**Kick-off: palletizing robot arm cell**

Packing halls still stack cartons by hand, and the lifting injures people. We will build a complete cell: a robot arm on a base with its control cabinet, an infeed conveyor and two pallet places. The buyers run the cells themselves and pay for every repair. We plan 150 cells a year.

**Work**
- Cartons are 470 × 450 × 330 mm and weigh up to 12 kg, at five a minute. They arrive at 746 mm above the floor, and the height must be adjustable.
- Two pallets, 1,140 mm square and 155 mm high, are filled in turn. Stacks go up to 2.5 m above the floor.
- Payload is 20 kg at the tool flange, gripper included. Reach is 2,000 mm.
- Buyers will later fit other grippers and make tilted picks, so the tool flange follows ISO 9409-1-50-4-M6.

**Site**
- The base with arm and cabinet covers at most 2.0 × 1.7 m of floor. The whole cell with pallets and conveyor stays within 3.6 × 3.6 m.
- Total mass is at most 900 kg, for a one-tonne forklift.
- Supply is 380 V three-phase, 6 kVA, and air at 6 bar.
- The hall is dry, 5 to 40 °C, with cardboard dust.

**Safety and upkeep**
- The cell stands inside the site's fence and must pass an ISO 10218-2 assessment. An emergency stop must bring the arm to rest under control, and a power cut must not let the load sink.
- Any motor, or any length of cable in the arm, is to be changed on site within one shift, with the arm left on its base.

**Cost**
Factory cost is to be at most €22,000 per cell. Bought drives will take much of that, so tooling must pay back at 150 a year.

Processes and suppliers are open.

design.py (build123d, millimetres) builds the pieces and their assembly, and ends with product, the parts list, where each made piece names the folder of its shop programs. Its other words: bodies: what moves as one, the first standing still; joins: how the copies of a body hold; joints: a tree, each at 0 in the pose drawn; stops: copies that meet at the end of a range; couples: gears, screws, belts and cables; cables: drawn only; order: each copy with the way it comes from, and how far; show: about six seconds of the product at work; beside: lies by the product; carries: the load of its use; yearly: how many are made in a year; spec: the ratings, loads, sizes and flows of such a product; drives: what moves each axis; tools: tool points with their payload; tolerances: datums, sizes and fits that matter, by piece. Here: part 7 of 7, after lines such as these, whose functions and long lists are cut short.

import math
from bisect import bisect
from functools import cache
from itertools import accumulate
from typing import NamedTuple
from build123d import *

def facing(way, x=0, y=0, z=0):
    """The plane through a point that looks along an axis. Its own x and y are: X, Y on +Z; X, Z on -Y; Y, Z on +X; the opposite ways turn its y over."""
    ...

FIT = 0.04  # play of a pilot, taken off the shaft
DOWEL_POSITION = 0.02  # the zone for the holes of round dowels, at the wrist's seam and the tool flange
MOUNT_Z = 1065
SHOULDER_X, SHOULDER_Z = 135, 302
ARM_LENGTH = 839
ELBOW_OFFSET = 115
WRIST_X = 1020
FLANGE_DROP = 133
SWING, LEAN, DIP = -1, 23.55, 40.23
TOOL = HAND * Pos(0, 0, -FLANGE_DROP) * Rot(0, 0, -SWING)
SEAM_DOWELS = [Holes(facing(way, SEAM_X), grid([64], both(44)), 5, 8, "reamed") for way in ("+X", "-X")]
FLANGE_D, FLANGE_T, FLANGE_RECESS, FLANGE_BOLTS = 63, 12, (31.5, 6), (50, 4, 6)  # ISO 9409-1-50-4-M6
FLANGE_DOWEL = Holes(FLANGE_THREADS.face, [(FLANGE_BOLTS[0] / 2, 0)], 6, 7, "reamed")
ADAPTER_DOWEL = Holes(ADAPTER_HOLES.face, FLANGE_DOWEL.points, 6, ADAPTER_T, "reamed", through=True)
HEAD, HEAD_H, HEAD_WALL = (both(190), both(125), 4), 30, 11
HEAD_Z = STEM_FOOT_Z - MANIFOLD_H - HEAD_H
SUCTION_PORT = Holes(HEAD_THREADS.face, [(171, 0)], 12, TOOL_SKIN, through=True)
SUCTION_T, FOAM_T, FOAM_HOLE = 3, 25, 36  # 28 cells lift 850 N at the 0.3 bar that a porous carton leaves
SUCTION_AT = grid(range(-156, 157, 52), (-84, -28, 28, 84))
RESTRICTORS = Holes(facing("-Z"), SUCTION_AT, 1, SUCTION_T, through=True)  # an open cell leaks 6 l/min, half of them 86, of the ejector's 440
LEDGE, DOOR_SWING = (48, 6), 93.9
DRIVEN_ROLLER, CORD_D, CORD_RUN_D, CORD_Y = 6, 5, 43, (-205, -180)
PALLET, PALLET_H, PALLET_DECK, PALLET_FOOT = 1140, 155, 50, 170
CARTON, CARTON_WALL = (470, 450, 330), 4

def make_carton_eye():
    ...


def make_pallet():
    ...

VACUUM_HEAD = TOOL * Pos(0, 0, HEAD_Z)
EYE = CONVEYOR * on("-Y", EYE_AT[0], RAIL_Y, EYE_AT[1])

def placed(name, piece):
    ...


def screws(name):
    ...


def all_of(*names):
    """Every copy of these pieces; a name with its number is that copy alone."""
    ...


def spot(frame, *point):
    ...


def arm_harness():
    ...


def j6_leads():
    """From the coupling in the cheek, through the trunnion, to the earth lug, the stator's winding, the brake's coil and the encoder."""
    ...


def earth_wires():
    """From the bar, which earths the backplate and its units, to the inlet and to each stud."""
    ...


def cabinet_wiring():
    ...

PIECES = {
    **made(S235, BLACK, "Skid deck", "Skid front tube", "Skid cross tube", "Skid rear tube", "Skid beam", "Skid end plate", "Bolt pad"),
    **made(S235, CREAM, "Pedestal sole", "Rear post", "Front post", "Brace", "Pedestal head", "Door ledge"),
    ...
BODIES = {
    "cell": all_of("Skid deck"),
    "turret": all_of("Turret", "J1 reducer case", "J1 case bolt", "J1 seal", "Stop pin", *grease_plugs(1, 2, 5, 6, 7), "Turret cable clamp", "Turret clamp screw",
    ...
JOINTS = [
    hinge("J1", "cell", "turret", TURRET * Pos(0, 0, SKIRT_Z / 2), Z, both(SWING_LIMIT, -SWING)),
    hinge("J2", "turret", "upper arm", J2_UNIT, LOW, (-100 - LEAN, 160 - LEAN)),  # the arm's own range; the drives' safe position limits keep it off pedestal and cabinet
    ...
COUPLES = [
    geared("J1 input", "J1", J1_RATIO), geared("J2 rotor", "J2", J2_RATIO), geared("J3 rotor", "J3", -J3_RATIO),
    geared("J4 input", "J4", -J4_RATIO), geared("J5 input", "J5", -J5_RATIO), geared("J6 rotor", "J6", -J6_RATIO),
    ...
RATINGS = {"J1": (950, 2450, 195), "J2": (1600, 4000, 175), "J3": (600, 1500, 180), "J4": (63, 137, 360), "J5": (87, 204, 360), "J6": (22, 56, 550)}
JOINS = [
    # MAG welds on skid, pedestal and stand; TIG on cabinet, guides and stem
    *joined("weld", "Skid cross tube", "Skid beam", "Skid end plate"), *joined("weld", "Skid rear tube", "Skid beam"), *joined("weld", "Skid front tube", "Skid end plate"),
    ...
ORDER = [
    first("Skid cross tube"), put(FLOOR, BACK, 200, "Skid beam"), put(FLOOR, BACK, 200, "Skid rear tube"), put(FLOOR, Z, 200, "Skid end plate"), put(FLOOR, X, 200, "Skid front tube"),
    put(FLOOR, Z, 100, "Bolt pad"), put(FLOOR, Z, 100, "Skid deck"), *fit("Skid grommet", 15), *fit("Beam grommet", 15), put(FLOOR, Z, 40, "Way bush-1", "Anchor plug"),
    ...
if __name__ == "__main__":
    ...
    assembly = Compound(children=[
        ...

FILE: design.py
        EYE * make_carton_eye(),  # Carton eye-1
        *placed("Pallet", make_pallet()),  # Pallet
        *screws("Sole bolt"),  # Sole bolt
        *screws("Foot bolt"),  # Foot bolt
        *screws("Panel screw"),  # Panel screw
        *screws("Cabinet screw"),  # Cabinet screw
        *screws("Top screw"),  # Top screw
        *screws("Backplate screw"),  # Backplate screw
        *screws("Brace clamp screw"),  # Brace clamp screw
        *screws("Unit screw"),  # Unit screw
        *screws("Board screw"),  # Board screw
        *screws("Fan screw"),  # Fan screw
        *screws("Screen screw"),  # Screen screw
        *screws("Catch screw"),  # Catch screw
        *screws("Rail screw"),  # Rail screw
        *screws("Eye screw"),  # Eye screw
        *screws("Guide screw"),  # Guide screw
        *screws("J1 carrier bolt"),  # J1 carrier bolt
        *screws("J1 case bolt"),  # J1 case bolt
        *screws("Grease plug"),  # Grease plug
        *screws("Turret clamp screw"),  # Turret clamp screw
        *screws("J1 motor screw"),  # J1 motor screw
        *screws("Centre gear screw"),  # Centre gear screw
        *screws("Swing pinion screw"),  # Swing pinion screw
        *screws("J2 case bolt"),  # J2 case bolt
        *screws("J2 motor screw"),  # J2 motor screw
        *screws("J2 carrier bolt"),  # J2 carrier bolt
        *screws("J3 carrier bolt"),  # J3 carrier bolt
        *screws("Hub cap screw"),  # Hub cap screw
        *screws("J3 case bolt"),  # J3 case bolt
        *screws("J3 motor screw"),  # J3 motor screw
        *screws("Roll plate screw"),  # Roll plate screw
        *screws("J4 case screw"),  # J4 case screw
        *screws("Gear bell screw"),  # Gear bell screw
        *screws("J4 motor screw"),  # J4 motor screw
        *screws("Roll gear screw"),  # Roll gear screw
        *screws("Roll pinion screw"),  # Roll pinion screw
        *screws("J4 output screw"),  # J4 output screw
        *screws("Forearm screw"),  # Forearm screw
        *screws("Seam screw"),  # Seam screw
        *screws("Bevel screw"),  # Bevel screw
        *screws("Tension screw"),  # Tension screw
        *screws("Wrist clamp screw"),  # Wrist clamp screw
        *screws("J5 motor screw"),  # J5 motor screw
        *screws("J5 case screw"),  # J5 case screw
        *screws("Trunnion screw"),  # Trunnion screw
        *screws("Cover screw"),  # Cover screw
        *screws("Pulley screw"),  # Pulley screw
        *screws("J5 output screw"),  # J5 output screw
        *screws("J6 case screw"),  # J6 case screw
        *screws("Brake screw"),  # Brake screw
        *screws("Encoder screw"),  # Encoder screw
        *screws("Nose screw"),  # Nose screw
        *screws("J6 output screw"),  # J6 output screw
        *screws("Adapter screw"),  # Adapter screw
        *screws("Collar screw"),  # Collar screw
        *screws("Head screw"),  # Head screw
        *screws("Ejector screw"),  # Ejector screw
        *screws("Suction screw"),  # Suction screw
    ])


def dowel_seats(holes, *pilot):
    """The drawing's call for a piece's dowel holes: from their face and its pilot, or else from the holes themselves."""
    bores = [spot(Location(holes.face), x, y, -holes.depth / 2) for x, y in holes.points]
    x, y = holes.points[0]
    return {"datums": [spot(Location(holes.face), x + holes.d / 2 + 1, y, 0), *(pilot or bores)],
            "features": [{"at": at, "size": "H7", "position": DOWEL_POSITION} for at in bores] + [{"at": at, "position": DOWEL_POSITION} for at in pilot]}


def reach_to(x, y, z, seconds, **more):
    """The move that brings the suction face to a point, level, with the carton turned a quarter toward the pallet that it is over."""
    out, up = math.hypot(x, y) - SHOULDER_X, z - HEAD_Z + SUCTION_T + FOAM_T + FLANGE_DROP - MOUNT_Z - SHOULDER_Z
    span, fore = math.hypot(out, up), math.hypot(WRIST_X, ELBOW_OFFSET)
    rise = math.atan2(up, out) + math.acos((ARM_LENGTH ** 2 + span ** 2 - fore ** 2) / (2 * ARM_LENGTH * span))
    dip = math.degrees(math.atan2(ELBOW_OFFSET, WRIST_X) - math.atan2(up - ARM_LENGTH * math.sin(rise), out - ARM_LENGTH * math.cos(rise))) - DIP
    lean, swing = 90 - math.degrees(rise) - LEAN, math.degrees(math.atan2(y, x)) - SWING
    angles = {"J1": swing, "J2": lean, "J3": dip - lean, "J4": 0, "J5": -dip, "J6": 90 * round(swing / 90) - swing} | more
    return {"move": {joint: round(angle, 1) for joint, angle in angles.items()}, "seconds": seconds}


product = {
    "name": "Palletizing cell with a six-axis arm, 20 kg",
    "yearly": 150,
    "pieces": PIECES,
    "bodies": BODIES,
    "joins": JOINS,
    "joints": JOINTS,
    "stops": [{"joint": f"{side} door", "at": at, "between": [f"Door-{k}", other]} for k, side in ((1, "right"), (2, "left"))
              for at, other in ((0, f"Door catch-{k}"), (DOOR_SWING, f"Cabinet {side} side-1"))],
    "couples": COUPLES,
    "drives": [*[{"joint": joint, "by": [f"{joint} motor stator-1", f"{joint} motor rotor-1"], "rated": rated, "peak": peak, "speed": speed, "brake": True}
                 for joint, (rated, peak, speed) in RATINGS.items()],
               {"joint": f"roller {DRIVEN_ROLLER + 1}", "by": ["Motor roller axle-1", "Motor roller-1"], "rated": 1.4, "peak": 3.5, "speed": 1150}],
    "tools": [{"on": "Tool flange-1", "at": spot(TOOL, 0, 0, 0), "payload_kg": 20}],
    # Rails: 380 V three-phase, 16 A: inlet, main switch, breaker, filter, two contactors in series, and on from drive to drive (J1 to J5); each rectifies and precharges for itself.
    #   J2's drive has the braking resistor, the others their own inside.
    #   48 V, 10 A, isolated and earthed (PELV): from its own supply, behind the contactors, to J6's drive. Nothing in the hand or the tool is at mains voltage.
    #   24 V, 20 A, live while the main switch is on: from the power supply's fused outputs to the computer (and by it screen and pendant), the signal board (8 A), both fans,
    #   which blow filtered air in, and the safety relay's terminals; from these, unswitched, to the door magnets and along the drives' control cable to their logic and brakes.
    #   3.6 V: from the battery along the drives' signal links, and by each motor cable's battery pair to its encoder.
    #   Earth: from the inlet to the bar; from there a wire each to cabinet, pedestal and both doors, and a core of each motor cable to its motor's case; J6's ends on a lug in the hand.
    # J1 to J3: a large drive each (27 A peak); J4 and J5: a small one (8 A peak); J6: the 48 V one (20 A peak). One hybrid cable to each motor carries phases, earth, brake, encoder and battery.
    #   Those of J3 to J6, the hose and the tool cable part at the turret and at the elbow. With the plugs there drawn, the J2 or J3 motor slides off over their tails,
    #   and each length is changed alone. Through the roll liner go first J5's flat plug, then J6's, then tool cable and hose. The drives' plugs pass the pedestal's way.
    # Each drive switches both poles of its own brake, over a varistor, and drops it when it trips. To free someone, the pendant lifts one brake while its enabling switch is held.
    # Signal board: each output has a fuse and switches the plus side. 1 to 5 are spare, for the site's line; 6 is the ejector's valve (tool cable, which also brings back
    #   the vacuum switch); 7 and 8 the lamps; 9 the motor roller (1.5 A, 3.7 at a start or jam), fed through a slow 5 A fuse in a holder and a contact of the safety relay.
    #   Its inputs take both pallet sensors, the carton eye and the vacuum switch.
    # The stop buttons (infeed station, cabinet, pendant), the door contacts, the main switch, and by the guard socket the site's fence, light curtains and gate stops, without which the cell may not run,
    #   open the safety relay's two channels; in teach mode the enabling switch stands in for the guards, at a safe 250 mm/s. At once the relay stops the roller and has the drives
    #   brake on their motors; they set their brakes at rest, and after 1 s it takes their torque and drops both contactors (stop category 1). Computer, lamps, sensors and
    #   vacuum stay on, and the valve is open without power. A restart needs the reset key at the fence's gate, which also comes in by the guard socket: there is no reset within the arm's reach.
    # Air, 6 bar: coupling, filter and regulator, hose through all six joints, ejector; it blows off through the manifold.
    # Each cable is one line from end to end, without its cores; only the couplings' plugs are drawn
    "cables": [*arm_harness(), *j6_leads(), *cabinet_wiring(), *earth_wires()],
    "carries": [{"on": ["Suction plate-1"], "newtons": 150}],
    "tolerances": {"Forearm": dowel_seats(SEAM_DOWELS[0]), "Wrist fork": dowel_seats(SEAM_DOWELS[1]),
                   "Tool flange": dowel_seats(FLANGE_DOWEL, [FLANGE_RECESS[0] / 2, 0, FLANGE_T - FLANGE_RECESS[1] / 2]),
                   "Tool adapter": dowel_seats(ADAPTER_DOWEL._replace(face=facing("+Z")), [(FLANGE_RECESS[0] - FIT) / 2, 0, FLANGE_RECESS[1] / 2])},
    "order": ORDER,
    "show": [reach_to(1360, -23, 1350, 0.6), reach_to(270, -730, 1300, 1.5, J4=8, **{f"roller {DRIVEN_ROLLER + 1}": 720}), reach_to(270, -730, PALLET_H + CARTON[2] + 3, 0.9),
             reach_to(270, -730, 1300, 0.8), reach_to(-220, 900, 1300, 2.3, J4=-8), reach_to(-220, 900, PALLET_H + CARTON[2] + 3, 0.9)],
    "beside": all_of("Pallet"),
    "spec": {"grams": 790000, "volts": 380, "watts": 6000,
             "flows": [{"of": "air", "bar": 0.6, "in": spot(VACUUM_HEAD, *SUCTION_AT[0], -SUCTION_T / 2), "out": spot(VACUUM_HEAD, *SUCTION_PORT.points[0], HEAD_H - 1), "bore": 0.8 * RESTRICTORS.d}]},
}
